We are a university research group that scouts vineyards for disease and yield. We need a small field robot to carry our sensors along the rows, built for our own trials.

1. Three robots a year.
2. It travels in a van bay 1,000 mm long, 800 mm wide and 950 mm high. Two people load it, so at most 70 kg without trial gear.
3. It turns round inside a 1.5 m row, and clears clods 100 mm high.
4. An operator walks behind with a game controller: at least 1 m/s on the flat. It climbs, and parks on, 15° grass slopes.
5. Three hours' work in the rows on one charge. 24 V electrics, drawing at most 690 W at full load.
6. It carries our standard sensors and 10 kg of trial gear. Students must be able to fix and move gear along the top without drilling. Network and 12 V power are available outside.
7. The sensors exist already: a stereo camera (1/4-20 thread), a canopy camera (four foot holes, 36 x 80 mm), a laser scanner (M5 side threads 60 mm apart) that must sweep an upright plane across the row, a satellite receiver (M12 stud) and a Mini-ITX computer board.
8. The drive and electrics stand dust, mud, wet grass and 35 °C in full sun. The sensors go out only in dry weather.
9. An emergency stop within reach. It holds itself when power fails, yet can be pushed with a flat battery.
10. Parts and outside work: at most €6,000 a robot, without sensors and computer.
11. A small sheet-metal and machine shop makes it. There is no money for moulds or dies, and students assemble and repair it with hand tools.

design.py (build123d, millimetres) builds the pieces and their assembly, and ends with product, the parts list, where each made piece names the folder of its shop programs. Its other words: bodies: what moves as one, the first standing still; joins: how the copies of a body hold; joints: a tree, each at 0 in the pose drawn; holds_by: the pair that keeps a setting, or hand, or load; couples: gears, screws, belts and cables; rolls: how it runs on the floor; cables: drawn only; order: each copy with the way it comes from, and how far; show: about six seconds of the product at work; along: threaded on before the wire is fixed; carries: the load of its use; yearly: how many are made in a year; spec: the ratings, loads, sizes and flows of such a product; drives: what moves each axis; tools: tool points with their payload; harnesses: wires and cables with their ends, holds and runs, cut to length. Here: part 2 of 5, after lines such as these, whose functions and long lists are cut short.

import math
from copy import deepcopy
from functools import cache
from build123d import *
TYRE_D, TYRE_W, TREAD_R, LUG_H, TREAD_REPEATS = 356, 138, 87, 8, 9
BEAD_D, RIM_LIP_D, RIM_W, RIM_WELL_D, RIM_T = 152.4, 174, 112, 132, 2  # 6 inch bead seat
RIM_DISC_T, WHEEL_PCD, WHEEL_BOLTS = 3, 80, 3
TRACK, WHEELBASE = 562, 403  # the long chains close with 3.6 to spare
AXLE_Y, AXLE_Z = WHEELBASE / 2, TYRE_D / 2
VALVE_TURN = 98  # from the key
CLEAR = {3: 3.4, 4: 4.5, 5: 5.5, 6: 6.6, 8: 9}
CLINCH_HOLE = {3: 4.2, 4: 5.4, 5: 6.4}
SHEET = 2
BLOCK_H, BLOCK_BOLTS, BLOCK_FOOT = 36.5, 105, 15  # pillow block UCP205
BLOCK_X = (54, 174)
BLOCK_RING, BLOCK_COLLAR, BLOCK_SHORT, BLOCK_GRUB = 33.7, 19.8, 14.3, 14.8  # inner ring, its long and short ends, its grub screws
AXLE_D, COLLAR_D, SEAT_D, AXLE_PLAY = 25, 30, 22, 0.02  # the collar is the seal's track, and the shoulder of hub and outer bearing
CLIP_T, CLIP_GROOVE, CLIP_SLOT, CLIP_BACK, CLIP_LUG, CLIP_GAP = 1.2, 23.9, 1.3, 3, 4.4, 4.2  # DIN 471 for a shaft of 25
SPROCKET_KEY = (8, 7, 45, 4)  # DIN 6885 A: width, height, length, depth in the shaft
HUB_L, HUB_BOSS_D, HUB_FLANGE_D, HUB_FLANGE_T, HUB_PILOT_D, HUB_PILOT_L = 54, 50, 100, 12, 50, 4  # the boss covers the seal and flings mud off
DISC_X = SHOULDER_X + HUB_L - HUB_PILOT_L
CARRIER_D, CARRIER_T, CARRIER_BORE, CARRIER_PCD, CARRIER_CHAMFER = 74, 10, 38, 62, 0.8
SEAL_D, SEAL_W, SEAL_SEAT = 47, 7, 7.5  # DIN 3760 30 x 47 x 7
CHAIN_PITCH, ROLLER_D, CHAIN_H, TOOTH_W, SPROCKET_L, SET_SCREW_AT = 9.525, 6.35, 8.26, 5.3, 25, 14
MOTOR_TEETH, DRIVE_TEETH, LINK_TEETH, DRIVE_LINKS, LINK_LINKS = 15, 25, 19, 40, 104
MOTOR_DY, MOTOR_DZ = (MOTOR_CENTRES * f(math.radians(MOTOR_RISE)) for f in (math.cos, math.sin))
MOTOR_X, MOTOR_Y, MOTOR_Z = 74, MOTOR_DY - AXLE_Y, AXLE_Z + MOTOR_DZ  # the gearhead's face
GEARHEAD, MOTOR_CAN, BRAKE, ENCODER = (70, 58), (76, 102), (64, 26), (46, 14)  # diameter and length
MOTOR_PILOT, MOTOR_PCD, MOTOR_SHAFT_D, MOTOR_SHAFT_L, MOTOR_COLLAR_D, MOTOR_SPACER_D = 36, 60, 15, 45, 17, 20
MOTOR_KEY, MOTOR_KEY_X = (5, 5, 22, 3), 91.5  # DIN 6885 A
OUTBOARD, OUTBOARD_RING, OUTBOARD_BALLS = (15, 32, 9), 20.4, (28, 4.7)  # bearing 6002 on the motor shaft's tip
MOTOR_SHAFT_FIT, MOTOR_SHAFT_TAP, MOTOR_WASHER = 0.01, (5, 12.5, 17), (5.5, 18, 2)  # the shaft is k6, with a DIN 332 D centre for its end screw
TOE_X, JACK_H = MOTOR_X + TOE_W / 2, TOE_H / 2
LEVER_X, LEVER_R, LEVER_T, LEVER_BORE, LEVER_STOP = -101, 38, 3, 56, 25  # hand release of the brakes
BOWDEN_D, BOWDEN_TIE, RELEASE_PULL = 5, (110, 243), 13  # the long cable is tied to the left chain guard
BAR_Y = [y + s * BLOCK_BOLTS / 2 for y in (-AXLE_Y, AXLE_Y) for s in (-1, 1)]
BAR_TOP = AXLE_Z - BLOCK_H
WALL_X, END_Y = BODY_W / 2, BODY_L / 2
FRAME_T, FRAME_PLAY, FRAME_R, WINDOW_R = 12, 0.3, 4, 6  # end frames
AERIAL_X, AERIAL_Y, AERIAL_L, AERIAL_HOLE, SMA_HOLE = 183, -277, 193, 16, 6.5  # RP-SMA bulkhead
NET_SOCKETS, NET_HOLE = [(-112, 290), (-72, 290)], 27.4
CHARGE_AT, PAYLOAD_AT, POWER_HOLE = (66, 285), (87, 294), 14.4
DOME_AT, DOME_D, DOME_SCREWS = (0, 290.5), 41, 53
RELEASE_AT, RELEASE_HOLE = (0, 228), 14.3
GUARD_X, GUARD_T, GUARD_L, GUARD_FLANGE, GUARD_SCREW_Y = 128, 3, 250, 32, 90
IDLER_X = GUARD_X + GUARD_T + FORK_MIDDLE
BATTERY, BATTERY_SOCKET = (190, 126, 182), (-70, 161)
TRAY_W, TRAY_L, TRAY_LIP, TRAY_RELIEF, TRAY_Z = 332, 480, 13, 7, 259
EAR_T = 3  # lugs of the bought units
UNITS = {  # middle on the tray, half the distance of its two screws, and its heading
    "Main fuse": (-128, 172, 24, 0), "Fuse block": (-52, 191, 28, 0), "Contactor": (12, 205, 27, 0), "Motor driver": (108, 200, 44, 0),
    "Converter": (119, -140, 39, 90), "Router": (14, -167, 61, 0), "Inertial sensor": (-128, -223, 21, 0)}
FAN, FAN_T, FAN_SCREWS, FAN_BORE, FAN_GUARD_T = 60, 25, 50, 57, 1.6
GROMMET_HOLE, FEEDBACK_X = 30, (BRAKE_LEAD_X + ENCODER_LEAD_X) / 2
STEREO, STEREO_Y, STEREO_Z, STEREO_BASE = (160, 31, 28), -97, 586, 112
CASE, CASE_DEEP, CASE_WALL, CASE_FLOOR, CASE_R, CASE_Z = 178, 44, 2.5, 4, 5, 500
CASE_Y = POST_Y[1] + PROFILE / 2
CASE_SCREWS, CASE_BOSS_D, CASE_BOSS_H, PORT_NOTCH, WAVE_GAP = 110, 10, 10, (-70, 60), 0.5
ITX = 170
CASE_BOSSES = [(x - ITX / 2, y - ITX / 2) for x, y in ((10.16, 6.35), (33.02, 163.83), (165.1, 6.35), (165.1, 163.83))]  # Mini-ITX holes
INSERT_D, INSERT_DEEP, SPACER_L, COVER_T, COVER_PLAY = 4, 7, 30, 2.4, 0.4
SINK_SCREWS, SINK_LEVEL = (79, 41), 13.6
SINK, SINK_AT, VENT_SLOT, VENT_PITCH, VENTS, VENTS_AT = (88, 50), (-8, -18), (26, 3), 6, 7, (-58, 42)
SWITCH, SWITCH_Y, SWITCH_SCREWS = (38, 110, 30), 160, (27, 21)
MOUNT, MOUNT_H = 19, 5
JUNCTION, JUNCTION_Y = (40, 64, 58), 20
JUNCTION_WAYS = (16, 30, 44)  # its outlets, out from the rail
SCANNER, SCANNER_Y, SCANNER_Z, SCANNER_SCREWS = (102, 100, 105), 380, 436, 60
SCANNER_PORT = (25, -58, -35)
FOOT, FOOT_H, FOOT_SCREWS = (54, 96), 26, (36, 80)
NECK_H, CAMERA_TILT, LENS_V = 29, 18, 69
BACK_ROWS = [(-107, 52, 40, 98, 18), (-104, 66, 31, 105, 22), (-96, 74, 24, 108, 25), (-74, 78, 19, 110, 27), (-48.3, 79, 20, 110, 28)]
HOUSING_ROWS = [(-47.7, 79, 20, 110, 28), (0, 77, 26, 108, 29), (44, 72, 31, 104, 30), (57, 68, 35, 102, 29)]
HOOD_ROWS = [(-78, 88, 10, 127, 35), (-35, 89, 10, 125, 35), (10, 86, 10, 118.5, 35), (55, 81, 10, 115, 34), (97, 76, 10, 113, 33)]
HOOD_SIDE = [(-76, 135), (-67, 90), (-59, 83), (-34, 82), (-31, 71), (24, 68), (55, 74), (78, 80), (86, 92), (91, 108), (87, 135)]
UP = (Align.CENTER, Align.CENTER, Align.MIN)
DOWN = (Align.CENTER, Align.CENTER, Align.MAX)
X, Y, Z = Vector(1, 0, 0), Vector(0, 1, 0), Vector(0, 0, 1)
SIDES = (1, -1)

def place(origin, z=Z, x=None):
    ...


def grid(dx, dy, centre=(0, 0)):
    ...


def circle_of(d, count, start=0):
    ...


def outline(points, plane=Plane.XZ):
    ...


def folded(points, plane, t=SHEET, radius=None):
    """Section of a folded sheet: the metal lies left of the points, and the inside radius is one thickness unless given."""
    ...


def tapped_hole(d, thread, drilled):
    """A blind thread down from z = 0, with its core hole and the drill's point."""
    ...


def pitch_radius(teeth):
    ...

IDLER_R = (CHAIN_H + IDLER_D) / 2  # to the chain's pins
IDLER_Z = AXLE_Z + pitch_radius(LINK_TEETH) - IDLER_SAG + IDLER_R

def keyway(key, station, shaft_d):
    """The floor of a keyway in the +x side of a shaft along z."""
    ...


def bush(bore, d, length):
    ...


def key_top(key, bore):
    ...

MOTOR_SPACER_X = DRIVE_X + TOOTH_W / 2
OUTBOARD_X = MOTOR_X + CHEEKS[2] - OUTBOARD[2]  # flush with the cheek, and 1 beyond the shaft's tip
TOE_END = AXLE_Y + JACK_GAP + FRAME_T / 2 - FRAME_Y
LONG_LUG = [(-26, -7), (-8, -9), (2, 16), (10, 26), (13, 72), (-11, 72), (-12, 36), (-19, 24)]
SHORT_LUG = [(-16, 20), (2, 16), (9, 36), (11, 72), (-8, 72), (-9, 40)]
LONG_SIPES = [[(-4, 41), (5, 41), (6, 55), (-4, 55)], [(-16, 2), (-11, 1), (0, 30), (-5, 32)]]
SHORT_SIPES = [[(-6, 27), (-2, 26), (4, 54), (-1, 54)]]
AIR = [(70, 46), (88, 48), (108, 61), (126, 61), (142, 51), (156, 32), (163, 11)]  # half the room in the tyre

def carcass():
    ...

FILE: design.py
def tread():
    top, edge = TYRE_D / 2, TYRE_W / 2 - 3
    shoulder = top - TREAD_R + math.sqrt(TREAD_R ** 2 - edge ** 2)
    with BuildSketch(Plane.XZ) as section:
        with BuildLine():
            ThreePointArc((shoulder, -edge), (top, 0), (shoulder, edge))
            for s in SIDES:
                Polyline((shoulder, s * edge), (136, s * (edge + 3)), (130, s * edge), (144, s * (edge - 11)))
            ThreePointArc((144, 11 - edge), (top - LUG_H - 3, 0), (144, edge - 11))
        make_face()
    return section.sketch


@cache
def lug(long):
    plan, sipes = (LONG_LUG, LONG_SIPES) if long else (SHORT_LUG, SHORT_SIPES)
    with BuildPart() as block:
        revolve(tread().rotate(Axis.Z, -20), Axis.Z, 40)
        extrude(outline(plan, Plane.YZ), amount=TYRE_D, dir=X, mode=Mode.INTERSECT)
        for sipe in sipes:
            across = sum(z for _, z in sipe) / len(sipe)
            slope = math.asin(across / TREAD_R)
            floor = Plane(origin=(TYRE_D / 2 - TREAD_R * (1 - math.cos(slope)) - 4, 0, across), x_dir=Y, z_dir=(math.cos(slope), 0, math.sin(slope)))
            extrude(outline([(y, z - across) for y, z in sipe], floor), amount=LUG_H, dir=floor.z_dir, mode=Mode.SUBTRACT)
    return block.part


@cache
def make_tyre():
    step = 360 / TREAD_REPEATS
    repeat = [(lug(True), 0), (lug(False), step / 2), (lug(True).mirror(Plane.XY), step / 2), (lug(False).mirror(Plane.XY), 0)]
    with BuildPart() as tyre:
        revolve(carcass(), Axis.Z)
        revolve(outline(AIR + [(r, -z) for r, z in AIR[::-1]]), Axis.Z, mode=Mode.SUBTRACT)
        add([deepcopy(block).rotate(Axis.Z, 5 + turn + k * step) for k in range(TREAD_REPEATS) for block, turn in repeat], clean=False)
    return tyre.part


@cache
def make_rim():
    lip, bead, well, half, t = RIM_LIP_D / 2, BEAD_D / 2, RIM_WELL_D / 2, RIM_W / 2, RIM_T
    side = [(well, 24), (bead, 36), (bead, half), (lip - 1, half), (lip, half + 3), (lip - 2, half + 4), (bead + 1, half + 3), (bead - t, half), (bead - t, 37), (well - t, 25)]
    with BuildPart() as rim:
        revolve(outline(side + [(r, -z) for r, z in side[::-1]]), Axis.Z)
        with BuildSketch(Plane.XY.offset(DISC_X - TRACK / 2)):
            Circle(well - t / 2)
            Circle(HUB_PILOT_D / 2, mode=Mode.SUBTRACT)
            with Locations(circle_of(WHEEL_PCD, WHEEL_BOLTS)):
                Circle(CLEAR[8] / 2, mode=Mode.SUBTRACT)
        extrude(amount=RIM_DISC_T)
        with Locations(VALVE_SEAT):
            Hole(4, 4)
    return rim.part


VALVE_SEAT = Rot(0, 0, VALVE_TURN) * place((RIM_WELL_D / 2 - RIM_T, 0, 14), -X, Z)


@cache
def make_tyre_valve():
    with BuildPart() as valve:
        revolve(outline([(0, -4), (6, -4), (6, -RIM_T), (4, -RIM_T), (4, 0.3), (5.5, 0.3), (4, 5), (0, 5)]), Axis.Z)
        with BuildLine(Plane.XZ) as stem:
            FilletPolyline((0, 4), (0, 12), (40, 2), radius=5)
        with BuildSketch(Plane.XY.offset(4)):
            Circle(3)
        sweep(path=stem.line)
        with Locations(place(stem.line @ 1, stem.line % 1)):
            Cylinder(4, 11)
    return valve.part


# ---------------------------------------------------------------- Bought: bearings, seals, chains, motors

@cache
def make_pillow_block_housing():
    hub = 34.5
    with BuildPart() as housing:
        with BuildSketch():
            RectangleRounded(140, 38, 11.4)
        extrude(amount=BLOCK_FOOT)
        fillet(housing.edges().group_by(Axis.Z)[-1], 2)
        with BuildSketch(Plane.XZ):
            with Locations((0, BLOCK_H)):
                Circle(hub)
            Polygon((-1.12 * hub, BLOCK_FOOT / 2), (1.12 * hub, BLOCK_FOOT / 2), (hub, BLOCK_H), (-hub, BLOCK_H), align=None)
        extrude(amount=13.5, both=True)
        with Locations(Pos(0, 0, BLOCK_H) * Rot(0, 40, 0)):  # grease nipple
            Cylinder(3.5, hub + 3, align=UP)
            Cylinder(2.2, hub + 7, align=UP)
        with Locations(place((0, 0, BLOCK_H), Y)):
            Sphere(26.05, mode=Mode.SUBTRACT)  # the insert swivels in this seat
        Box(1.7 * hub, 24, 9, mode=Mode.SUBTRACT)
        with BuildSketch():
            with GridLocations(BLOCK_BOLTS, 0, 2, 1):
                SlotOverall(18, 13)
        extrude(amount=BLOCK_FOOT, mode=Mode.SUBTRACT)
    return housing.part


@cache
def make_pillow_block_outer_ring():
    with BuildPart() as ring:
        Sphere(26)
        Cylinder(52, 17, mode=Mode.INTERSECT)
        Hole(BLOCK_RING / 2 + 0.05)
        with Locations((0, 0, -8.5), (0, 0, 8.5)):
            Cylinder(22.3, 2.4, mode=Mode.SUBTRACT)  # the seals lie a little deep
    return ring.part


GRUB_TURNS = (-60, 60)


@cache
def make_pillow_block_inner_ring():
    with BuildPart() as ring:
        with Locations((0, 0, -BLOCK_COLLAR)):
            add(bush(AXLE_D, BLOCK_RING, BLOCK_COLLAR + BLOCK_SHORT))
        with Locations([Rot(0, 0, turn) * place((0, 0, -BLOCK_GRUB), X) for turn in GRUB_TURNS]):
            Cylinder(3, BLOCK_RING, align=UP, mode=Mode.SUBTRACT)
    return ring.part


@cache
def make_shaft_seal():
    """Its sprung lip faces the mud, and grease is packed round it."""
    r, room, w = COLLAR_D / 2 - 0.1, (SEAL_D - COLLAR_D) / 2 + 0.1, SEAL_W
    ring = [(0.93, 0), (1, 0.1), (1, 0.9), (0.93, 1), (0.76, 1), (0.72, 0.95), (0.72, 0.28)]
    lips = [(0.3, 0.28), (0.25, 0.42), (0.4, 0.6), (0.36, 0.88), (0.23, 0.95), (0, 0.72), (0.205, 0.28), (0.21, 0.18), (0, 0.1), (0, 0.04), (0.22, 0)]
    with BuildPart() as seal:
        revolve(outline([(r + a * room, b * w) for a, b in ring] + [(r + a * w, b * w) for a, b in lips]), Axis.Z)
    return seal.part


@cache
def make_circlip():
    inner, across = CLIP_GROOVE / 2, (CLIP_GAP + CLIP_LUG) / 2
    with BuildPart() as clip:
        with BuildSketch():
            with Locations((0, 0.2 * CLIP_BACK)):
                Circle(inner + 0.8 * CLIP_BACK)
            Rectangle(CLIP_GAP + 2 * CLIP_LUG, CLIP_GROOVE, align=(Align.CENTER, Align.MAX))
            Circle(inner + CLIP_LUG, mode=Mode.INTERSECT)
            Circle(inner, mode=Mode.SUBTRACT)
            Rectangle(CLIP_GAP, CLIP_GROOVE, align=(Align.CENTER, Align.MAX), mode=Mode.SUBTRACT)
            with Locations([(s * across, -math.sqrt((inner + CLIP_LUG / 2) ** 2 - across ** 2)) for s in SIDES]):
                Circle(1, mode=Mode.SUBTRACT)
        extrude(amount=CLIP_T)
    return clip.part


@cache
def make_outboard_inner_ring():
    with BuildPart() as ring:
        add(bush(OUTBOARD[0], OUTBOARD_RING, OUTBOARD[2]))
        with Locations((0, 0, OUTBOARD[2] / 2)):
            Cylinder(OUTBOARD_BALLS[0] / 2, OUTBOARD_BALLS[1])  # the row of balls
        Hole(OUTBOARD[0] / 2)
    return ring.part


@cache
def make_outboard_outer_ring():
    with BuildPart() as ring:
        add(bush(OUTBOARD_RING + 0.1, *OUTBOARD[1:]))
        with Locations((0, 0, OUTBOARD[2] / 2)):
            Cylinder(OUTBOARD_BALLS[0] / 2 + 0.05, OUTBOARD_BALLS[1] + 0.1, mode=Mode.SUBTRACT)
    return ring.part


@cache
def make_key(key):
    with BuildPart() as feather:
        with BuildSketch():
            SlotOverall(key[2], key[0])
        extrude(amount=key[1])
        chamfer(feather.edges().filter_by(Axis.Z, reverse=True), 0.3)
    return feather.part


# Finished-bore sprockets: teeth, hub, bore, key, set screw
MOTOR_SPROCKET = (MOTOR_TEETH, 34, MOTOR_SHAFT_D, MOTOR_KEY, 6)
DRIVE_SPROCKET = (DRIVE_TEETH, 46, AXLE_D, SPROCKET_KEY, 6)
LINK_SPROCKET = (LINK_TEETH, 44, AXLE_D, SPROCKET_KEY, 6)


@cache
def make_sprocket(teeth, hub, bore, key, set_screw):
    p, seat, flank = pitch_radius(teeth), 0.505 * ROLLER_D, 0.12 * ROLLER_D * (teeth + 2)
    span, tips, face = math.radians(70 - 45 / teeth), p + 2, TOOTH_W / 2
    end = (p - seat * math.cos(span), seat * math.sin(span))  # where a roller's seat meets the flank
    fx, fy = p - (seat + flank) * math.cos(span), (seat + flank) * math.sin(span)
    far, r = math.hypot(fx, fy), tips + 0.3
    turn = math.atan2(fy, fx) - math.acos((far ** 2 + r ** 2 - flank ** 2) / (2 * far * r))
    tip = (r * math.cos(turn), r * math.sin(turn))
    a = (math.atan2(end[1] - fy, end[0] - fx) + math.atan2(tip[1] - fy, tip[0] - fx)) / 2
    on = (fx + flank * math.cos(a), fy + flank * math.sin(a))
    root, thin = tips - CHAIN_PITCH / 2, face - 0.13 * CHAIN_PITCH
    with BuildPart() as sprocket:
        revolve(outline([(bore / 2, -face), (root, -face), (tips, -thin), (tips, thin), (root, face), (hub / 2, face), (hub / 2, SPROCKET_L - face), (bore / 2, SPROCKET_L - face)]), Axis.Z)
        with BuildSketch(mode=Mode.PRIVATE) as gap:
            with BuildLine():
                ThreePointArc(end, (p - seat, 0), (end[0], -end[1]))
                ThreePointArc((end[0], -end[1]), (on[0], -on[1]), (tip[0], -tip[1]))
                Polyline((tip[0], -tip[1]), (r + 1, -tip[1]), (r + 1, tip[1]), tip)
                ThreePointArc(tip, on, end)
            make_face()
        with BuildSketch(Plane.XY.offset(-face)):
            with PolarLocations(0, teeth):
                add(gap.sketch)
        extrude(amount=TOOTH_W, mode=Mode.SUBTRACT)
        Box(key_top(key, bore), key[0], 3 * SPROCKET_L, align=(Align.MIN, Align.CENTER, Align.CENTER), mode=Mode.SUBTRACT)
        with Locations(place((0, 0, SET_SCREW_AT), X)):
            Cylinder(set_screw / 2, hub, align=UP, mode=Mode.SUBTRACT)  # set screw, on the key
    return sprocket.part


def chain_pins(wheels, links):
    """The pins of a chain that runs clockwise round wheels (x, y, pitch radius; negative for an idler on its back). The first has a tooth gap on top."""
    runs = []
    for (x0, y0, r0), (x1, y1, r1) in zip(wheels, wheels[1:] + wheels[:1]):
        centres = Vector(x1 - x0, y1 - y0)
        left = centres.normalized().rotate(Axis.Z, math.degrees(math.acos((r0 - r1) / centres.length)))
        runs.append(Edge.make_line(Vector(x0, y0) + left * r0, Vector(x1, y1) + left * r1))
    stretches = []  # each with its length in pitches
    for run, after, (_, _, r) in zip(runs, runs[1:] + runs[:1], wheels[1:] + wheels[:1]):
        wrap = Edge.make_tangent_arc(run @ 1, run % 1, after @ 0)
        stretches += [(run, run.length / CHAIN_PITCH), (wrap, wrap.length / (2 * r * math.asin(CHAIN_PITCH / 2 / r)))]
    leaves = runs[0] @ 0
    pins, passed = [], math.atan2(leaves.X, leaves.Y) / (2 * math.asin(CHAIN_PITCH / 2 / wheels[0][2])) % 1 - 1
    for edge, pitches in stretches:
        pins += [edge @ ((k - passed) / pitches) for k in range(len(pins), min(links, math.ceil(passed + pitches)))]
        passed += pitches
    return pins


def mesh_turn(chain, wheel, teeth):
    """The least turn of a sprocket, from key upward, that seats the chain's rollers."""
    x, y, r = chain[0][wheel]
    seated = min((pin - Vector(x, y) for pin in chain_pins(*chain)), key=lambda pin: abs(pin.length - r))
    return math.remainder(math.degrees(math.atan2(-seated.X, seated.Y)), 360 / teeth)


LINK_R = pitch_radius(LINK_TEETH)
DRIVE_CHAIN = (((0, 0, pitch_radius(DRIVE_TEETH)), (MOTOR_DY, MOTOR_DZ, pitch_radius(MOTOR_TEETH))), DRIVE_LINKS)
LINK_CHAIN = (((0, 0, LINK_R), (AXLE_Y, IDLER_Z - AXLE_Z, -IDLER_R), (WHEELBASE, 0, LINK_R)), LINK_LINKS)
MOTOR_TURN, FOLLOWER_TURN = mesh_turn(DRIVE_CHAIN, 1, MOTOR_TEETH), mesh_turn(LINK_CHAIN, 2, LINK_TEETH)


@cache
def make_chain(chain):
    pins = chain_pins(*chain)
    links = [place((p + q) / 2, Z, q - p) for p, q in zip(pins, pins[1:] + pins[:1])]
    with BuildPart() as inner:
        with BuildSketch(Plane.XY.offset(2.86), Plane.XY.offset(-4.26)):
            SlotCenterToCenter(CHAIN_PITCH, CHAIN_H)
        extrude(amount=1.4)
        with GridLocations(CHAIN_PITCH, 0, 2, 1):
            Cylinder(ROLLER_D / 2, 5.72)
            Hole(1.72)
    with BuildPart() as outer:
        with BuildSketch(Plane.XY.offset(4.32), Plane.XY.offset(-5.37)):
            SlotCenterToCenter(CHAIN_PITCH, CHAIN_H)
        extrude(amount=1.05)
        with GridLocations(CHAIN_PITCH, 0, 2, 1):
            Cylinder(1.64, 13.5)
    return Part(Compound([(inner, outer)[k % 2].part.solid().moved(spot) for k, spot in enumerate(links)]).wrapped)


CAN_AT = -GEARHEAD[1]
BRAKE_AT = CAN_AT - MOTOR_CAN[1]
ENCODER_AT = BRAKE_AT - BRAKE[1]


@cache
def make_gearhead():
    with BuildPart() as head:
        Cylinder(GEARHEAD[0] / 2, GEARHEAD[1], align=DOWN)
        Cylinder((MOTOR_PILOT - AXLE_PLAY) / 2, 4, align=UP)
        chamfer(head.edges().group_by(Axis.Z)[-1], 0.5)
        Hole(MOTOR_COLLAR_D / 2 + 0.03, 24)
        with Locations(circle_of(MOTOR_PCD, 4, 45)):
            Hole(2.5, 10)
    return head.part


@cache
def make_motor_section(size, station):
    """The motor's can, its brake or its encoder, behind the gearhead."""
    with BuildPart() as drum:
        with Locations((0, 0, station)):
            Cylinder(size[0] / 2, size[1], align=DOWN)
        chamfer(drum.edges().filter_by(GeomType.CIRCLE), 1.5)
    return drum.part


LEVER_AT = LEVER_X - MOTOR_X


@cache
def make_motor_brake():
    """Has a stop for a Bowden cable on each side of its release lever, which lifts it whichever way it is swung."""
    with BuildPart() as brake:
        with Locations([(0, s * LEVER_STOP, LEVER_AT) for s in SIDES]):
            Box(LEVER_R + 5, 6, 10, align=(Align.MIN, Align.CENTER, Align.CENTER))
        with Locations(place((LEVER_R, 0, LEVER_AT), Y)):
            Hole(BOWDEN_D / 2 + 0.2)
        add(make_motor_section(BRAKE, BRAKE_AT))
        with BuildSketch(Plane.XY.offset(LEVER_AT)):
            Circle(BRAKE[0] / 2 + 0.3)
            Circle(LEVER_BORE / 2 - 0.05, mode=Mode.SUBTRACT)
        extrude(amount=LEVER_T / 2 + 0.1, both=True, mode=Mode.SUBTRACT)
    return brake.part


@cache
def make_brake_lever():
    with BuildPart() as lever:
        with BuildSketch():
            Circle(BRAKE[0] / 2)
            SlotCenterPoint((LEVER_R / 2, 0), (LEVER_R, 0), 8)
            Circle(LEVER_BORE / 2, mode=Mode.SUBTRACT)
        extrude(amount=LEVER_T / 2, both=True)
    return lever.part


@cache
def make_motor_shaft():
    inside = 23.9
    with BuildPart() as shaft:
        with Locations((0, 0, -inside)):
            Cylinder((MOTOR_SHAFT_D + MOTOR_SHAFT_FIT) / 2, inside + MOTOR_SHAFT_L, align=UP)
            Cylinder(MOTOR_COLLAR_D / 2, inside + MOTOR_SPACER_X - SPROCKET_L - MOTOR_X, align=UP)
        chamfer(shaft.edges().group_by(Axis.Z)[-1], 0.5)
        extrude(keyway(MOTOR_KEY, MOTOR_KEY_X - MOTOR_X, MOTOR_SHAFT_D), amount=MOTOR_SHAFT_D, mode=Mode.SUBTRACT)
        with Locations((0, 0, MOTOR_SHAFT_L)):
            add(tapped_hole(*MOTOR_SHAFT_TAP), mode=Mode.SUBTRACT)
    return shaft.part


# ---------------------------------------------------------------- Bought: fasteners

BUTTON_HEAD = {3: (5.7, 1.65, 2), 4: (7.6, 2.2, 2.5), 5: (9.5, 2.75, 3), 6: (10.5, 3.3, 4), 6.35: (11.1, 3.35, 4)}  # ISO 7380: head, height, key
CAP_HEAD = {5: (8.5, 5, 4), 8: (13, 8, 6), 10: (16, 10, 8)}  # ISO 4762
HEX_HEAD = {6: (10, 4), 8: (13, 5.3)}  # ISO 4017: flats, height
FLANGE_NUT = {5: (8, 5, 11.8, 1)}  # DIN 6923: flats, height, flange, its edge
CLINCH_BODY = {3: (6.3, 1.5), 4: (7.9, 2), 5: (8.7, 2)}


def hexagon(flats, z=0):
    with BuildSketch(Plane.XY.offset(z)) as sketch:
        RegularPolygon(flats / 2, 6, major_radius=False)
    return sketch.sketch


def shank(d, length):
    tip = min(0.12 * d, 0.6)
    return [(0, -length), (d / 2 - tip, -length), (d / 2, tip - length), (d / 2, 0)]


@cache
def make_button_screw(d, length):
    head, high, key = BUTTON_HEAD[d]
    with BuildPart() as screw:
        with BuildSketch(Plane.XZ):
            with BuildLine():
                Polyline((0.62 * key, high), (0, high), *shank(d, length), (head / 2, 0), (head / 2, 0.15 * high))
                ThreePointArc((head / 2, 0.15 * high), (0.38 * head, 0.68 * high), (0.62 * key, high))
            make_face()
        revolve(axis=Axis.Z)
        extrude(hexagon(key, high), amount=-0.6 * high, mode=Mode.SUBTRACT)
    return screw.part


@cache
def make_cap_screw(d, length):
    head, high, key = CAP_HEAD[d]
    with BuildPart() as screw:
        revolve(outline([*shank(d, length), (head / 2, 0), (head / 2, 0.9 * high), (0.45 * head, high), (0, high)]), Axis.Z)
        extrude(hexagon(key, high), amount=-0.55 * high, mode=Mode.SUBTRACT)
    return screw.part


@cache
def make_hex_bolt(d, length):
    flats, high = HEX_HEAD[d]
    with BuildPart() as bolt:
        revolve(outline([*shank(d, length), (0, 0)]), Axis.Z)
        extrude(hexagon(flats), amount=high)
    return bolt.part


@cache
def make_set_screw():
    with BuildPart() as screw:
        revolve(outline([*shank(6, 6), (0, 0)]), Axis.Z)
        extrude(hexagon(3), amount=-2.3, mode=Mode.SUBTRACT)
    return screw.part


@cache
def make_dowel(d, length):
    with BuildPart() as pin:  # ISO 2338
        Cylinder(d / 2, length, align=UP)
        chamfer(pin.edges().filter_by(GeomType.CIRCLE), d / 10)
    return pin.part


@cache
def make_washer(bore, d, t):
    with BuildPart() as washer:
        Cylinder(d / 2, t, align=UP)
        Hole(bore / 2)
    return washer.part


@cache
def make_nut(d, flats, high):
    with BuildPart() as nut:
        extrude(hexagon(flats), amount=high)
        Hole(d / 2)
    return nut.part


@cache
def make_flange_nut(d):
    flats, high, flange, edge = FLANGE_NUT[d]
    with BuildPart() as nut:
        extrude(hexagon(flats), amount=high)
        revolve(outline([(0, 0), (flange / 2, 0), (flange / 2, edge), (d / 2, 2.3 * edge), (0, 2.3 * edge)]), Axis.Z)
        Hole(d / 2)
    return nut.part


@cache
def make_ring_nut(d, outside, high):
    with BuildPart() as nut:
        with BuildSketch():
            Circle(outside / 2)
            Circle(d / 2, mode=Mode.SUBTRACT)
            with PolarLocations(outside / 2, 6):
                Circle(0.9, mode=Mode.SUBTRACT)
        extrude(amount=high)
    return nut.part


@cache
def make_clinch_nut(d):
    with BuildPart() as nut:
        Cylinder(CLINCH_BODY[d][0] / 2, CLINCH_BODY[d][1], align=UP)
        Cylinder(CLINCH_HOLE[d] / 2, 0.9, align=DOWN)
        Hole(d / 2)
    return nut.part


@cache
def make_case_insert():
    with BuildPart() as insert:
        Cylinder(INSERT_D / 2, 4, align=DOWN)
        Hole(1.5)
    return insert.part


@cache
def make_case_spacer():
    with BuildPart() as spacer:
        extrude(hexagon(5.5), amount=SPACER_L)
        Cylinder(1.5, 6, align=DOWN)
        with Locations((0, 0, SPACER_L)):
            Hole(1.5, 8)
    return spacer.part


@cache
def make_hammer_nut():
    with BuildPart() as nut:
        extrude(outline([(-5, 0), (-5, -2.1), (-4, -3.1), (4, -3.1), (5, -2.1), (5, 0)], Plane.YZ), amount=2.9, both=True)
        with BuildSketch() as plan:
            Rectangle(5.8, 10)
            fillet([v for v in plan.vertices() if v.X * v.Y > 0], 2.6)
        extrude(amount=-3.1, mode=Mode.INTERSECT)
        with BuildSketch() as neck:
            Rectangle(5.8, 5.8)
            fillet([v for v in neck.vertices() if v.X * v.Y > 0], 2.8)  # the square corners stop it at a quarter turn
        extrude(amount=1.3)
        Hole(2.5)
    return nut.part


@cache
def make_tie_mount():
    with BuildPart() as mount:
        with BuildSketch():
            RectangleRounded(MOUNT, MOUNT, 2)
        extrude(amount=1.5)
        Box(10, 7, MOUNT_H, align=UP)
        with Locations((0, 0, 1.5)):
            Box(5.5, MOUNT, 2.2, align=UP, mode=Mode.SUBTRACT)
    return mount.part


@cache
def make_grommet():
    r = GROMMET_HOLE / 2
    with BuildPart() as grommet:
        revolve(outline([(r - 3, -3), (r - 0.5, -3), (r + 0.8, 0), (r, 0), (r, SHEET), (r + 3, SHEET), (r + 3, SHEET + 2), (r - 2, SHEET + 2), (r - 3, SHEET + 1)]), Axis.Z)
    return grommet.part


# ---------------------------------------------------------------- Bought: electrics on the tray

PORT = {"RJ45": (11.9, 6.85, 13.5), "USB-A": (13, 6, 12.5), "XH": (15.5, 6.2, 5.5), "VH": (8.4, 9, 7.2), "SB50": (38, 17, 3)}  # a socket's mouth and depth; RJ45 to IEC 60603-7


def ports(kind, spots):
    with Locations(spots):
        if kind == "barrel":
            Cylinder(3, 10, align=DOWN, mode=Mode.SUBTRACT)
        else:
            Box(*PORT[kind], align=DOWN, mode=Mode.SUBTRACT)


def lugged_box(size, ear, screw=4, lug_t=EAR_T):
    with BuildPart() as unit:
        with BuildSketch():
            RectangleRounded(size[0], size[1], 3)
        extrude(amount=size[2])
        chamfer(unit.edges().group_by(Axis.Z)[-1], 1)
        with BuildSketch():
            SlotCenterToCenter(2 * ear, 12)
            with GridLocations(2 * ear, 0, 2, 1):
                Circle(CLEAR[screw] / 2, mode=Mode.SUBTRACT)
        extrude(amount=lug_t)
    return unit.part


@cache
def make_battery():
    with BuildPart() as pack:
        Box(*BATTERY, align=UP)
        fillet(pack.edges(), 5)
        ports("SB50", [place((BATTERY_SOCKET[0], BATTERY[1] / 2, BATTERY_SOCKET[1]), Y, X)])
        with Locations([(s * BATTERY[0] / 2, 0, BATTERY_SOCKET[1]) for s in SIDES]):
            Box(24, 80, 20, mode=Mode.SUBTRACT)  # finger holds
    return pack.part


FUSE, FUSE_STUD, CHARGE_OUTLET, BLADE_FUSE = (36, 60, 16), 21, (12.5, 13), (19, 5, 9)
FUSE_BLOCK, FUSE_BLOCK_STUD, FUSE_WAYS, FUSE_OUTLETS = (44, 68, 18), 26, (-10, 0, 10), (8, 16)
FUSE_TERMINALS = [(x, y) for y in FUSE_WAYS[:2] for x in FUSE_OUTLETS] + [(FUSE_OUTLETS[1], FUSE_WAYS[2])]  # plus and minus of two ways, and the charger's minus
CONTACTOR, CONTACTOR_STUD, CONTACTOR_STUD_L, STUD_NUT = (42, 42, 36), 12, 13, (5, 8, 2.7)
DIODE, RESISTOR, BRIDGE_OUT, BRIDGE_LUG_T = (10, 14, 9), (35, 14, 10), 11, 0.8
DRIVER, CONVERTER, ROUTER, INERTIAL = (76, 64, 22), (66, 44, 20), (110, 70, 28), (30, 26, 12)
DRIVER_LEVEL, DRIVER_SUPPLY_Y, DRIVER_MOTOR_X, DRIVER_PITCH, DRIVER_SIGNAL_PITCH = 14, (-7, -23), 22, 7.6, 3.8  # its screw terminals
COIL_TAB, COIL_TAB_PITCH, COIL_TAB_Z = (4.8, 6.5, 0.8), 10, 4
FAN_FLANGE, FAN_HOLE, FAN_HUB, FAN_STRUT, FAN_BLADES, FAN_RINGS = 4, 4.3, 31, (3.8, 3), 7, (18, 31, 44, 57)
BOOT_D, BOOT_H, BOOT_WALL, BOOT_GRIP, BOOT_HOOD = 15, 13.5, 1.5, 0.2, (12, 6.8, 13)  # the hood over a lug: width, height of its axis, reach

@cache
def make_main_fuse():
    with BuildPart() as holder:
        add(lugged_box(FUSE, UNITS["Main fuse"][2]))
        with Locations((0, 0, FUSE[2])):
            Box(12, 16, 7, align=UP)
            with GridLocations(0, 2 * FUSE_STUD, 1, 2):
                Cylinder(2.5, 9, align=UP)
            with Locations((CHARGE_OUTLET[0], -2)):
                Box(*BLADE_FUSE, rotation=(0, 0, 90), align=UP)
            with Locations(CHARGE_OUTLET):
                Hole(1.6, 9)
    return holder.part


@cache
def make_fuse_block():
    with BuildPart() as block:
        add(lugged_box(FUSE_BLOCK, UNITS["Fuse block"][2]))
        with Locations((0, 0, FUSE_BLOCK[2])):
            with Locations([(-9, y) for y in FUSE_WAYS[:2]]):
                Box(*BLADE_FUSE, align=UP)
            with GridLocations(0, 2 * FUSE_BLOCK_STUD, 1, 2):
                Cylinder(2.5, 10, align=UP)
            with Locations(FUSE_TERMINALS):
                Hole(1.6, 9)
    return block.part


@cache
def make_contactor():
    with BuildPart() as contactor:
        add(lugged_box((*CONTACTOR[:2], 8), UNITS["Contactor"][2]))
        Cylinder(CONTACTOR[0] / 2 - 1.5, CONTACTOR[2], align=UP)
        with Locations([(0, s * CONTACTOR_STUD, CONTACTOR[2]) for s in SIDES]):
            Cylinder(2.5, CONTACTOR_STUD_L, align=UP)
        with Locations([(s * COIL_TAB_PITCH / 2, -CONTACTOR[1] / 2, COIL_TAB_Z) for s in SIDES]):
            Box(*COIL_TAB, align=(Align.CENTER, Align.MAX, Align.CENTER))
    return contactor.part


@cache
def make_stud_bridge(body):
    """A diode or resistor whose two ring lugs lie across the contactor's studs."""
    with BuildPart() as bridge:
        with Locations((BRIDGE_OUT, 0, 0)):
            Box(*body, align=(Align.MIN, Align.CENTER, Align.MIN))
        fillet(bridge.edges().group_by(Axis.Z)[-1], 2)
        with BuildSketch():
            for s in SIDES:
                ring, root = Vector(0, s * CONTACTOR_STUD), Vector(BRIDGE_OUT + 1, s * 3)
                SlotCenterPoint((ring + root) / 2, root, 3)
            with GridLocations(0, 2 * CONTACTOR_STUD, 1, 2):
                Circle(5)
                Circle(CLEAR[5] / 2, mode=Mode.SUBTRACT)
        extrude(amount=BRIDGE_LUG_T)
    return bridge.part


@cache
def make_terminal_boot(lugs):
    """A soft cap that is pushed over a stud's flange nut. It has a hood for a lug toward +x, and for a second toward +y."""
    wide, axis, reach = BOOT_HOOD
    hoods = [place((0, 0, 0), way, Z.cross(way)) for way in (X, Y)[:lugs]]
    with BuildPart() as boot:
        Cylinder(BOOT_D / 2, BOOT_H, align=UP)
        fillet(boot.edges().group_by(Axis.Z)[-1], BOOT_WALL)
        for wall, mode in ((0, Mode.ADD), (BOOT_WALL, Mode.SUBTRACT)):
            with BuildSketch(*hoods):
                SlotCenterToCenter(2 * axis, wide - 2 * wall, rotation=90)
            extrude(amount=reach, mode=mode)
        split(bisect_by=Plane.XY)
        Cylinder((FLANGE_NUT[5][2] - BOOT_GRIP) / 2, BOOT_H - BOOT_WALL, align=UP, mode=Mode.SUBTRACT)
    return boot.part


@cache
def make_fan_frame():
    """It blows toward -z, and its leads leave toward -y."""
    with BuildPart() as frame:
        with BuildSketch(Plane.XY, Plane.XY.offset(FAN_T - FAN_FLANGE)):
            RectangleRounded(FAN, FAN, 4)
        extrude(amount=FAN_FLANGE)
        Cylinder(FAN / 2 - 0.2, FAN_T, align=UP)
        Hole(FAN_BORE / 2)
        Cylinder(FAN_HUB / 2, FAN_STRUT[1], align=UP)
        with PolarLocations(0, 3, -90):
            Box(FAN_BORE / 2 + 0.5, *FAN_STRUT, align=(Align.MIN, Align.CENTER, Align.MIN))
        with Locations(grid(FAN_SCREWS, FAN_SCREWS)):
            Hole(FAN_HOLE / 2)
    return frame.part


@cache
def make_fan_rotor():
    low, high, tip = FAN_STRUT[1] + 0.4, FAN_T - 0.5, FAN_BORE / 2 - 0.8
    middle = (low + high) / 2
    with BuildPart() as blade:
        for r, lean, chord in ((FAN_HUB / 2 - 4, 52, 20), (tip, 35, 22)):
            with BuildSketch(Plane((r, 0, middle), Y.rotate(Axis.X, lean), X)):
                Rectangle(chord, 1)
        loft()
        Cylinder(tip, FAN_T, align=UP, mode=Mode.INTERSECT)
    with BuildPart() as rotor:
        with Locations((0, 0, middle)):
            Cylinder(FAN_HUB / 2, high - low)
        fillet(rotor.edges().group_by(Axis.Z)[-1], 1.2)
        with PolarLocations(0, FAN_BLADES):
            add(blade.part)
    return rotor.part


@cache
def make_fan_guard():
    corner, inner = FAN_SCREWS / math.sqrt(2), FAN_RINGS[0] / 2
    with BuildPart() as guard:
        with BuildSketch():
            for d in FAN_RINGS[::-1]:
                Circle((d + FAN_GUARD_T) / 2)
                Circle((d - FAN_GUARD_T) / 2, mode=Mode.SUBTRACT)
            with PolarLocations((corner + inner) / 2, 4, 45):
                Rectangle(corner - inner, FAN_GUARD_T)
            with Locations(grid(FAN_SCREWS, FAN_SCREWS)):
                Circle(CLEAR[4] / 2 + FAN_GUARD_T)
                Circle(CLEAR[4] / 2, mode=Mode.SUBTRACT)
        extrude(amount=FAN_GUARD_T)
    return guard.part


def finned_box(size, ear, fins, length):
    with BuildPart() as unit:
        add(lugged_box(size, ear))
        with Locations((0, 0, size[2])):
            with GridLocations(6, 0, fins, 1):
                Box(2, length, 7, align=UP)
    return unit.part


@cache
def make_motor_driver():
    side, face = DRIVER[0] / 2, DRIVER[1] / 2
    terminals = [*[(-side, y, -X, 2.6) for y in DRIVER_SUPPLY_Y], *[(k * DRIVER_SIGNAL_PITCH, -face, -Y, 0.8) for k in (-1, 0, 1)],
                 *[(s * DRIVER_MOTOR_X + k * DRIVER_PITCH / 2, -face, -Y, 2) for s in SIDES for k in SIDES]]
    with BuildPart() as driver:
        add(finned_box(DRIVER, UNITS["Motor driver"][2], 11, 48))
        for x, y, out, radius in terminals:
            with Locations(place((x, y, DRIVER_LEVEL), out)):
                Cylinder(radius, 10, align=DOWN, mode=Mode.SUBTRACT)
    return driver.part


@cache
def make_converter():
    return finned_box(CONVERTER, UNITS["Converter"][2], 10, 36)


ROUTER_PORT_Z, ROUTER_LAN_X, ROUTER_USB_X, ROUTER_SMA_X, ROUTER_DC_X, ROUTER_SERIAL_X, ROUTER_HEADER_Y = 16, (-20, 0), 22, 46, 40, -30, -10


@cache
def make_router():
    face, z = ROUTER[1] / 2, ROUTER_PORT_Z
    with BuildPart() as router:
        add(lugged_box(ROUTER, UNITS["Router"][2]))
        ports("RJ45", [place((x, -face, z), -Y, X) for x in ROUTER_LAN_X])
        ports("USB-A", [place((ROUTER_USB_X, -face, z), -Y, X)])
        for kind, x in (("XH", ROUTER_SERIAL_X), ("VH", ROUTER_DC_X)):
            ports(kind, [place((x, ROUTER_HEADER_Y, ROUTER[2]), Z, X)])
        with Locations([place((s * ROUTER_SMA_X, -face, z), -Y) for s in SIDES]):
            Cylinder(3.1, 6, align=UP)
    return router.part


@cache
def make_inertial_sensor():
    with BuildPart() as sensor:
        add(lugged_box(INERTIAL, UNITS["Inertial sensor"][2]))
        ports("XH", [place((0, 0, INERTIAL[2]), Z, X)])
    return sensor.part


# ---------------------------------------------------------------- Bought: panel fittings, the panel's face at z = 0

TETHER_T, NET_FLANGE, NET_BACK, POWER_FLANGE, POWER_BACK, POWER_PINS = 1.5, 11, 22, 13, 18, 4.4
POWER_NUT = (POWER_HOLE - 0.4, 19, 4)


@cache
def make_network_socket():
    r = (NET_HOLE - 0.4) / 2
    with BuildPart() as socket:
        revolve(outline([(0, -NET_BACK), (r, -NET_BACK), (r, TETHER_T), (18, TETHER_T), (18, NET_FLANGE - 1), (17, NET_FLANGE), (14.5, NET_FLANGE), (14, NET_FLANGE - 3), (0, NET_FLANGE - 3)]), Axis.Z)
        ports("RJ45", [place((0, 0, NET_FLANGE - 3), Z, X), place((0, 0, -NET_BACK), -Z, X)])
    return socket.part


CAP_GRIP = (21, 9)  # the castellated crown of a network socket's cap


def tethered_cap(hole, ring_d, strap_w, way, cap_at, cap_d, cap_h, grip=None):
    """A ring that also seals under the socket, a strap through the given points, and the hanging cap."""
    with BuildPart() as cap:
        Cylinder(ring_d / 2, TETHER_T, align=UP)
        for point in way:
            with BuildSketch(Plane(origin=point, x_dir=X, z_dir=-Y)):
                Rectangle(strap_w, TETHER_T - 0.2)
        loft(ruled=True)
        Cylinder(hole / 2, TETHER_T, align=UP, mode=Mode.SUBTRACT)
        r = cap_d / 2
        with BuildPart(mode=Mode.PRIVATE) as cup:
            revolve(outline([(0, 0), (r - 3, 0), (r - 1, 2), (r - 1, cap_h - 4), (r, cap_h - 3), (r, cap_h - 0.6), (r - 0.6, cap_h), (r - 3, cap_h), (r - 3, 3), (0, 3)]), Axis.Z)
            if grip:
                Cylinder(grip[0] / 2, grip[1], align=DOWN)
                Cylinder(grip[0] / 2 - 3, grip[1], align=DOWN, mode=Mode.SUBTRACT)
                with Locations([Location((0, 0, -grip[1]), (0, 0, turn)) for turn in (0, 90)]):
                    Box(cap_d, 8, 6, mode=Mode.SUBTRACT)
        with Locations(cap_at):
            add(cup.part)
    return cap.part


@cache
def make_short_tether_cap():
    return tethered_cap(NET_HOLE, 36, 4, [(5, -15, 0.75), (8, -21, 0.75), (11, -36, 7), (16, -54, 17), (18, -58, 19)], place((15, -70, 18), (0.6, 0, 0.8), Y), 37, 13, CAP_GRIP)


@cache
def make_long_tether_cap():
    return tethered_cap(NET_HOLE, 36, 6, [(-16, -4, 0.75), (-21, -18, 0.75), (-29, -70, 0.75), (-38, -126, 8.75)], Pos(-40, -137, 7.5), 37, 13, CAP_GRIP)


@cache
def make_hanging_cap():
    return tethered_cap(POWER_HOLE, 20, 2.5, [(2, -8, 0.75), (4, -25, 0.75), (6, -44, 0.75)], Pos(7, -47, -0.5), 17, 11)


@cache
def make_power_socket(poles):
    r = (POWER_HOLE - 0.4) / 2
    with BuildPart() as socket:
        revolve(outline([(0, -POWER_BACK), (r, -POWER_BACK), (r, TETHER_T), (10.5, TETHER_T), (10.5, 4), (9.5, 5), (5.5, 5), (5.5, POWER_FLANGE), (0, POWER_FLANGE)]), Axis.Z)
        with Locations([(x, y, POWER_FLANGE) for x, y in circle_of(POWER_PINS, poles)]):
            Hole(0.9, 7)
    return socket.part


@cache
def make_charge_cap():
    with BuildPart() as cap:
        revolve(outline([(5.5, 5), (8.5, 5), (8.5, 14), (7, 16), (3, 16), (3, 17.5), (0, 17.5), (0, POWER_FLANGE + 0.5), (5.5, POWER_FLANGE + 0.5)]), Axis.Z)
        revolve(outline([(POWER_HOLE / 2, 0), (10, 0), (10, TETHER_T), (POWER_HOLE / 2, TETHER_T)]), Axis.Z)
        extrude(folded([(9, 0.1), (17, 0.1), (17, 17.3), (2, 17.3)], Plane.XZ, 1.2, 4), amount=1.25, both=True)  # tether
    return cap.part


PLUG_L = 30


@cache
def make_payload_plug():
    with BuildPart() as plug:
        revolve(outline([(5.5, 5), (9, 5), (9, 14), (7, 16), (6.5, 24), (4, PLUG_L), (0, PLUG_L), (0, POWER_FLANGE + 0.5), (5.5, POWER_FLANGE + 0.5)]), Axis.Z)
    return plug.part


@cache
def make_stop_button_body():
    with BuildPart() as body:
        Cylinder(10, 5, align=UP)
        fillet(body.edges().group_by(Axis.Z)[-1], 1.2)
        Cylinder(8, 9.5, align=DOWN)
        with Locations((0, 0, 5)):
            Cylinder(6.7, 10, mode=Mode.SUBTRACT)  # the head's stem slides here
    return body.part


@cache
def make_stop_button_head():
    with BuildPart() as head:
        with Locations((0, 0, 13)):
            Cylinder(15, 14, align=UP)
        fillet(head.edges().group_by(Axis.Z)[-1], 4)
        fillet(head.edges().group_by(Axis.Z)[0], 1.5)
        with Locations((0, 0, 4.2)):
            Cylinder(6.56, 20, align=UP)
        with BuildSketch(Plane.XY.offset(27)):  # moulded arrows show the way to release it
            Circle(4)
            for turn in (0, 120, 240):
                SlotArc(CenterArc((0, 0), 9.3, turn, 70), 1.8)
        extrude(amount=-0.6, mode=Mode.SUBTRACT)
    return head.part


@cache
def make_stop_button_contacts():
    with BuildPart() as contacts:
        with BuildSketch(Plane.XY.offset(-9.5)):
            RectangleRounded(20, 20, 2)
        extrude(amount=-6)
        with Locations((0, 0, -15.5)):
            Box(17.3, 17.8, 12.5, align=DOWN)
        with Locations([(s * 4.4, 0, -28) for s in SIDES]):
            Box(2.8, 0.5, 6, align=DOWN)
    return contacts.part


DOME_BACK = SHEET + FRAME_T + 18


@cache
def make_dome_camera():
    seat = -SHEET - FRAME_T
    with BuildPart() as camera:
        with BuildSketch(Plane.XY.offset(seat)):
            RectangleRounded(DOME_SCREWS + 9, DOME_SCREWS + 9, 4)
        extrude(amount=-DOME_BACK - seat)
        Cylinder(DOME_D / 2, -seat, align=DOWN)
        Cylinder(7, 11, align=UP)  # lens
        with Locations([(x, y, seat) for x, y in grid(DOME_SCREWS, DOME_SCREWS)]):
            Hole(1.5, 9)
    return camera.part


@cache
def make_dome_window():
    with BuildPart() as dome:
        Sphere(DOME_D / 2)
        Sphere(DOME_D / 2 - 1.5, mode=Mode.SUBTRACT)
        split(bisect_by=Plane.XY)
    return dome.part


ISOLATOR_BACK, ISOLATOR_STUD = 34, 12


@cache
def make_isolator():
    with BuildPart() as isolator:
        revolve(outline([(0, -ISOLATOR_BACK), (22, -ISOLATOR_BACK), (22, -SHEET), (11, -SHEET), (11, 10), (0, 10)]), Axis.Z)
        with Locations([(0, s * ISOLATOR_STUD, -ISOLATOR_BACK) for s in SIDES]):
            Cylinder(2.5, 10, align=DOWN)
        with Locations((0, 0, 10)):
            Hole(5.05, 16)
            Box(3.2, 14.4, 16, align=DOWN, mode=Mode.SUBTRACT)  # bayonet: the key comes out only when it is off
        with Locations((0, 0, -6)):
            Cylinder(7.4, 4.2, align=UP, mode=Mode.SUBTRACT)
    return isolator.part


@cache
def make_isolator_key():
    with BuildPart() as key:
        with Locations((0, 0, 16)):
            Box(8, 40, 14, align=UP)
        fillet(key.edges(), 2.5)
        with Locations((0, 0, -5.9)):
            Cylinder(5, 26, align=UP)
        with Locations(place((0, 0, -3.4), X)):
            Cylinder(1.5, 14)
    return key.part


RELEASE_BACK, RELEASE_NOSE, RELEASE_ROD, RELEASE_SWITCH, RELEASE_CABLES = 50, 9, 30, (16, 5, -38), 7


@cache
def make_release_control():
    r = (RELEASE_HOLE - 0.3) / 2
    with BuildPart() as control:
        revolve(outline([(0, -RELEASE_BACK), (8, -RELEASE_BACK), (8, -5), (11, -5), (11, -SHEET), (r, -SHEET), (r, RELEASE_NOSE), (0, RELEASE_NOSE)]), Axis.Z)
        with Locations((RELEASE_SWITCH[0], 0, RELEASE_SWITCH[2])):
            Box(20, 2 * RELEASE_SWITCH[1], 16)
        with Locations((0, 0, RELEASE_NOSE)):
            Hole(3.05, RELEASE_NOSE + RELEASE_ROD)
    return control.part


@cache
def make_release_handle():
    """Pulled out and twisted, it stays out, and the robot can be pushed."""
    with BuildPart() as handle:
        with Locations((0, 0, RELEASE_ROD - 4)):
            Box(60, 14, 12, align=UP)
        fillet(handle.edges(), 4)
        Cylinder(3, 2 * RELEASE_ROD - 0.2)
    return handle.part


@cache
def make_vent():
    with BuildPart() as vent:
        revolve(outline([(2, -10), (6, -10), (6, 0), (8.5, 0), (8.5, 5), (6.5, 7), (0, 7), (0, 4), (2, 4)]), Axis.Z)
        with Locations(place((0, 0, 2.5), X)):
            Hole(1)
    return vent.part


@cache
def make_aerial_jack():
    with BuildPart() as jack:
        extrude(hexagon(9), amount=-3)
        Cylinder(6.35 / 2, 12, align=UP)
        Cylinder(2.2, 9, align=DOWN)
    return jack.part


@cache
def make_rod_aerial():
    with BuildPart() as aerial:
        revolve(outline([(6.35 / 2, 0), (6.5, 0), (6.5, 24), (5.8, 25), (6.3, 26), (5.8, 108), (4.2, 132), (3.4, AERIAL_L - 2), (2.2, AERIAL_L), (0, AERIAL_L), (0, 8), (6.35 / 2, 8)]), Axis.Z)
    return aerial.part


# ---------------------------------------------------------------- Bought: payload

@cache
def make_stereo_camera():
    """Its face lies at z = 0, and +y is up."""
    wide, deep, high = STEREO
    with BuildPart() as camera:
        with BuildSketch():
            SlotOverall(wide, high)
        extrude(amount=-deep)
        fillet(camera.edges().group_by(Axis.Z)[0], 4)
        with BuildSketch():
            SlotOverall(wide - 3, high - 3)
        extrude(amount=-3, mode=Mode.SUBTRACT)
        with Locations(place((0, -high / 2, -deep / 2), -Y)):
            Hole(6.35 / 2, 8)
    return camera.part


@cache
def make_stereo_window():
    with BuildPart() as front:
        with BuildSketch(Plane.XY.offset(-3)):
            SlotOverall(STEREO[0] - 3, STEREO[2] - 3)
        extrude(amount=2.6)
        with Locations([(s * STEREO_BASE / 2, 0, -0.4) for s in SIDES]):
            Cone(4, 7.5, 2, align=DOWN, mode=Mode.SUBTRACT)
        with Locations([(s * STEREO_BASE / 2, 0, -2.4) for s in SIDES]):
            Cone(3, 1.5, 1, align=UP)
    return front.part


PORT_X, PORT_LEVEL, WIFI_LEVEL = 88.5, 11, 25  # the computer's ports: out from its middle, and above its board
DC_PORT, LAN_PORT, USB_PORTS, WIFI_PORTS = 12, -14, (-38, -58), (48, 33)
SINK_HOLES = grid(*SINK_SCREWS, (-SINK_AT[0], SINK_AT[1]))


@cache
def make_computer():
    with BuildPart() as computer:
        with BuildSketch():
            RectangleRounded(ITX, ITX, 3)  # Mini-ITX
            with Locations(CASE_BOSSES):
                Circle(2, mode=Mode.SUBTRACT)
        extrude(amount=1.6)
        with Locations((10 - PORT_X, sum(PORT_NOTCH) / 2, 1.6)):
            Box(20, PORT_NOTCH[1] - PORT_NOTCH[0] - 2, 29, align=UP)
        ports("barrel", [place((-PORT_X, DC_PORT, PORT_LEVEL), -X, Y)])
        ports("RJ45", [place((-PORT_X, LAN_PORT, PORT_LEVEL), -X, Y)])
        ports("USB-A", [place((-PORT_X, y, PORT_LEVEL), -X, Y) for y in USB_PORTS])
        with Locations([place((-PORT_X, y, WIFI_LEVEL), -X) for y in WIFI_PORTS]):
            Cylinder(6.35 / 2, 7, align=UP)
        with Locations((-SINK_AT[0], SINK_AT[1], 1.6)):
            Box(*SINK, SINK_LEVEL - 1.6, align=UP)  # processor module
        with Locations([(x, y, SINK_LEVEL) for x, y in SINK_HOLES]):
            Hole(1.5, 6)
    return computer.part


@cache
def make_computer_heat_sink():
    with BuildPart() as sink:
        Box(*SINK, 4, align=UP)
        with GridLocations(0, 4.8, 1, 11):
            Box(SINK[0], 1.4, 19, align=UP)
        with Locations((8, 0, 0)):
            Box(42, SINK[1], 20, align=UP)  # the fan's frame
        with Locations((8, 0, 10)):
            Cylinder(19.5, 10, align=UP, mode=Mode.SUBTRACT)
            Cylinder(8, 9, align=UP)
            with PolarLocations(12.5, 7):
                Box(12, 1, 8, rotation=(0, 0, 25), align=UP)
        with Locations([(x, y, 20) for x, y in grid(*SINK_SCREWS)]):
            CounterBoreHole(CLEAR[3] / 2, 3.6, 20 - SHEET)
    return sink.part


@cache
def make_hinged_aerial(bend):
    """Screws on along z, and is bent toward +x at its knuckle."""
    with BuildPart() as aerial:
        revolve(outline([(6.35 / 2, 0), (4.7, 0), (4.7, 14), (4, 15), (4, 24), (0, 24), (0, 8), (6.35 / 2, 8)]), Axis.Z)
        with Locations(place((0, 0, 24), Y)):
            Cylinder(5, 9)
        with BuildPart(mode=Mode.PRIVATE) as whip:
            revolve(outline([(0, 0), (3.8, 0), (3.8, 12), (5.5, 20), (5.5, 86), (4, 89), (0, 89)]), Axis.Z)
        with Locations(Pos(0, 0, 24) * Rot(0, bend, 0)):
            add(whip.part)
    return aerial.part


SWITCH_EAR, SWITCH_PORTS, SWITCH_DC, SWITCH_LEVEL, JUNCTION_EAR = SWITCH[1] / 2 + 7, (0, 20, 40, -40), -21, 18, JUNCTION[1] / 2 + 7  # the last port is for trial gear


@cache
def make_network_switch():
    """Its length lies along x, and its ports look toward -y."""
    with BuildPart() as switch:
        add(lugged_box((SWITCH[1], SWITCH[0], SWITCH[2]), SWITCH_EAR, 5, SHEET))
        ports("RJ45", [place((x, -SWITCH[0] / 2, SWITCH_LEVEL), -Y, X) for x in SWITCH_PORTS])
        ports("barrel", [place((SWITCH_DC, -SWITCH[0] / 2, SWITCH_LEVEL), -Y, X)])
        with Locations([place((s * SWITCH[1] / 2, y, z), X * s) for s in SIDES for y, z in grid(*SWITCH_SCREWS, (0, SWITCH[2] / 2))]):
            Cone(2.2, 1.5, 1, align=UP)  # heads of its end plates' screws
    return switch.part


@cache
def make_junction_box():
    with BuildPart() as box:
        add(lugged_box((JUNCTION[1], JUNCTION[0], JUNCTION[2]), JUNCTION_EAR, 5, SHEET))
        with Locations(place((JUNCTION[1] / 2, 0, JUNCTION_WAYS[1]), X), place((-JUNCTION[1] / 2, 0, JUNCTION_WAYS[2]), -X)):
            Hole(4, 8)  # M8 sockets, IEC 61076-2-104; the second is for trial gear
    return box.part


@cache
def make_laser_scanner():
    """Lies with its spin axis along y, so that it sweeps a plane across the row."""
    with BuildPart() as scanner:
        Box(*SCANNER)
        fillet(scanner.edges().filter_by(Axis.Y), 12)
        chamfer(scanner.faces().filter_by(Axis.Y).edges(), 3)
        with Locations([place((x, y, 0), X * x) for x, y in grid(SCANNER[0], SCANNER_SCREWS)]):
            Hole(2.5, 8)
        with Locations(place(SCANNER_PORT, -Y)):
            Cylinder(6, 8, align=DOWN)  # M12 socket, IEC 61076-2-101
    return scanner.part


@cache
def make_scanner_window():
    with BuildPart() as hood:
        revolve(outline([(0, 0), (38, 0), (46, 44), (50, 44), (50, 54), (44, 62), (0, 62)]), Axis.Z)
    return hood.part


@cache
def make_satellite_receiver():
    with BuildPart() as dome:
        Cone(36, 32, 42, align=UP)
        fillet(dome.edges().group_by(Axis.Z)[-1], 20)
        Cylinder(38, 6, align=UP)
        Cylinder(6, 12, align=DOWN)
    return dome.part


def sections(rows, wall=0):
    with BuildPart() as body:
        for station, wide, low, high, corner in rows:
            with BuildSketch(Plane.YZ.offset(station)):
                with Locations((0, (low + high) / 2)):
                    RectangleRounded(wide - 2 * wall, high - low - 2 * wall, corner - wall)
        loft()
    return body.part


@cache
def make_camera_foot():
    with BuildPart() as foot:
        for z, wide, long, corner in ((4, FOOT[0] - 1, FOOT[1] - 1, 9), (11, 46, 78, 12), (19, 32, 58, 11), (FOOT_H, 27, 48, 10)):
            with BuildSketch(Plane.XY.offset(z)):
                RectangleRounded(wide, long, corner)
        loft()
        with BuildSketch():
            RectangleRounded(*FOOT, 9)
        extrude(amount=4)
        with Locations([(x, y, FOOT_H) for x, y in grid(*FOOT_SCREWS)]):
            CounterBoreHole(CLEAR[4] / 2, 4.5, FOOT_H - 5)
        with Locations((0, 0, FOOT_H)):
            Hole(8.05, 16)
    return foot.part


@cache
def make_camera_neck():
    """Turns in the foot; its fork clamps the housing's tongue."""
    with BuildPart() as neck:
        with BuildSketch(Plane.XZ):
            Polygon((-13, 0), (13, 0), (11, NECK_H), (-8, NECK_H), (-17, NECK_H - 10), align=None)
            with Locations((0, NECK_H)):
                Circle(11.5)
        extrude(amount=20, both=True)
        chamfer(neck.faces().filter_by(Axis.Y).edges(), 1.5)
        with Locations((0, 0, NECK_H - 15)):
            Box(60, 24.1, 40, align=UP, mode=Mode.SUBTRACT)
        Cylinder(8, 15, align=DOWN)
        with Locations([place((x, s * 20, z), Y * s) for s in SIDES for x, z in ((0, NECK_H), (-9, NECK_H - 13))]):  # heads of the tilt and pan clamps
            Cone(5.5, 4.5, 3, align=UP)
        with Locations([place((x, s * 23, z), Y * s) for s in SIDES for x, z in ((0, NECK_H), (-9, NECK_H - 13))]):
            Hole(2, 2)
    return neck.part


LATCH_Y = 36


def latch_outline(y):
    with BuildSketch(Plane.XZ.offset(-y)) as sketch:
        with Locations((-55, LENS_V - 1)):
            SlotOverall(50, 22)
        with Locations((-26, LENS_V - 1)):
            Circle(18, mode=Mode.SUBTRACT)
    return sketch.sketch


@cache
def make_camera_housing():
    with BuildPart() as housing:
        add(sections(HOUSING_ROWS))
        extrude(outline([(-44, 17), (20, 23), (20, 36), (-44, 30)]), amount=17, both=True)  # saddle
        with BuildSketch(Plane.XZ):
            Polygon((-46, 12), (-20, 5), (-9, -4), (10, 0), (16, 26), (-40, 22), align=None)
            Circle(10.5)
        extrude(amount=12, both=True)
        with Locations(place((HOUSING_ROWS[0][0], 0, LENS_V - 4), -X)):
            Cylinder(33, HOUSING_ROWS[0][0] - BACK_ROWS[-1][0], align=UP)  # the seal in the seam
        with Locations([(x, 0, 100) for x in HOOD_POSTS]):
            Cylinder(5, 10, align=UP)
        for s in SIDES:
            extrude(latch_outline(s * LATCH_Y), amount=10, dir=Y * s, mode=Mode.SUBTRACT)
    return housing.part


HOOD_POSTS = (-20, 35)
GLAND_SEAT = Pos(-87, 0, 42) * Rot(0, 12, 0)
BACK_SCREW = place((-68, -17, 22), -Z)


@cache
def make_camera_back():
    with BuildPart() as back:
        add(sections(BACK_ROWS))
        with Locations(GLAND_SEAT * Pos(-15, 0, 0)):
            Box(60, 100, 40, align=DOWN, mode=Mode.SUBTRACT)
        for s in SIDES:
            extrude(latch_outline(s * LATCH_Y), amount=10, dir=Y * s, mode=Mode.SUBTRACT)
        with Locations([place((BACK_ROWS[0][0], s * 20, LENS_V + 4), -X) for s in SIDES]):
            Hole(3, 5)  # wells of its screws
        with Locations(BACK_SCREW):
            Cylinder(4.3, 6, align=UP, mode=Mode.SUBTRACT)
    return back.part


@cache
def make_camera_latch():
    with BuildPart() as latch:
        extrude(latch_outline(0).moved(Pos(0, 0, 1 - LENS_V)), amount=5.5, dir=Y)
        with BuildSketch(Plane.XZ.offset(-5.5)):
            with Locations((-63, 0)):
                SlotOverall(26, 13)
        extrude(amount=1, mode=Mode.SUBTRACT)
    return latch.part


@cache
def make_camera_hood():
    with BuildPart() as hood:
        add(sections(HOOD_ROWS))
        extrude(outline(HOOD_SIDE), amount=60, both=True, mode=Mode.INTERSECT)
        add(sections(HOOD_ROWS, 2.5), mode=Mode.SUBTRACT)
        for x, high in zip(HOOD_POSTS, (11.6, 5)):
            with Locations((x, 0, 110)):
                Cylinder(3.5, high, align=UP)
    return hood.part


@cache
def make_camera_lens():
    with BuildPart() as lens:
        revolve(outline([(0, 0), (31, 0), (30, 20), (27, 25), (23, 25), (21, 21), (9, 21), (7, 23), (0, 23)]), Axis.Z)
        with PolarLocations(31, 24):
            Box(2.4, 1.6, 18, align=UP, mode=Mode.SUBTRACT)  # grip ribs
    return lens.part


@cache
def make_camera_screw():
    """Shuts the back, from below."""
    with BuildPart() as head:
        Cylinder(4, 5, align=UP)
        chamfer(head.edges().group_by(Axis.Z)[-1], 0.8)
        extrude(hexagon(3, 5), amount=-2, mode=Mode.SUBTRACT)
    return head.part


@cache
def make_camera_gland():
    with BuildPart() as gland:
        Cylinder(13.5, 29, align=DOWN)
        fillet(gland.edges().group_by(Axis.Z)[0], 2)
    return gland.part


# ---------------------------------------------------------------- Places of the copies

HALF_TURN = Rot(0, 0, 180)
ENDS = (Location(), HALF_TURN)  # the left drive is the right one turned half round, and the rear end frame the front one
BOTH = ((1, "right"), (2, "left"))
WHEELS = ["right front wheel", "left rear wheel", "right rear wheel", "left front wheel"]  # the motors' chains reach the first two
AXLES = [turn * place((0, y, AXLE_Z), X, Z) for y in (-AXLE_Y, AXLE_Y) for turn in ENDS]
SPINDLES = AXLES[:2] + [axle * Rot(0, 0, FOLLOWER_TURN) for axle in AXLES[2:]]  # x points to the keys
MOTORS = [turn * place((MOTOR_X, MOTOR_Y, MOTOR_Z), X, Z) for turn in ENDS]
SHAFTS = [motor * Rot(0, 0, MOTOR_TURN) * Pos(0, 0, -MOTOR_X) for motor in MOTORS]
SHAFT_ENDS = [shaft * Pos(0, 0, OUTBOARD_X + OUTBOARD[2]) for shaft in SHAFTS]  # a screw here clamps bearing, spacer and sprocket against the shaft's collar
FLIP = Rot(180, 0, 0)
RIMS = [spindle * Pos(0, 0, TRACK / 2) for spindle in SPINDLES]
BLOCKS = [axle * place((-BLOCK_H, 0, x), X, Y) for axle in AXLES for x in BLOCK_X]
BEARINGS = [axle * Pos(0, 0, x) for axle in AXLES for x in BLOCK_X]
IDLERS = [turn * place((GUARD_X + GUARD_T, 0, IDLER_Z), X, Z) for turn in ENDS]
IDLER_BARS = [turn * Pos(IDLER_X, 0, TRAY_Z - GUARD_T) for turn in ENDS]
JACKS = [turn * place((TOE_X, TOE_END - AXLE_Y, BAR_TOP + JACK_H), -Y, X) for turn in ENDS]
WEAR_PADS = [turn * Pos(0, y, BAR_TOP) for turn in ENDS for y in BAR_Y[1:3]]
CARRIER_FIXINGS = [axle * Pos(x, y, WALL_X + CARRIER_T) for axle in AXLES for x, y in circle_of(CARRIER_PCD, 3)]
WHEEL_FIXINGS = [spindle * Pos(x, y, DISC_X + RIM_DISC_T) for spindle in SPINDLES for x, y in circle_of(WHEEL_PCD, WHEEL_BOLTS)]
CASE_AT = place((0, CASE_Y, CASE_Z), Y, -X)
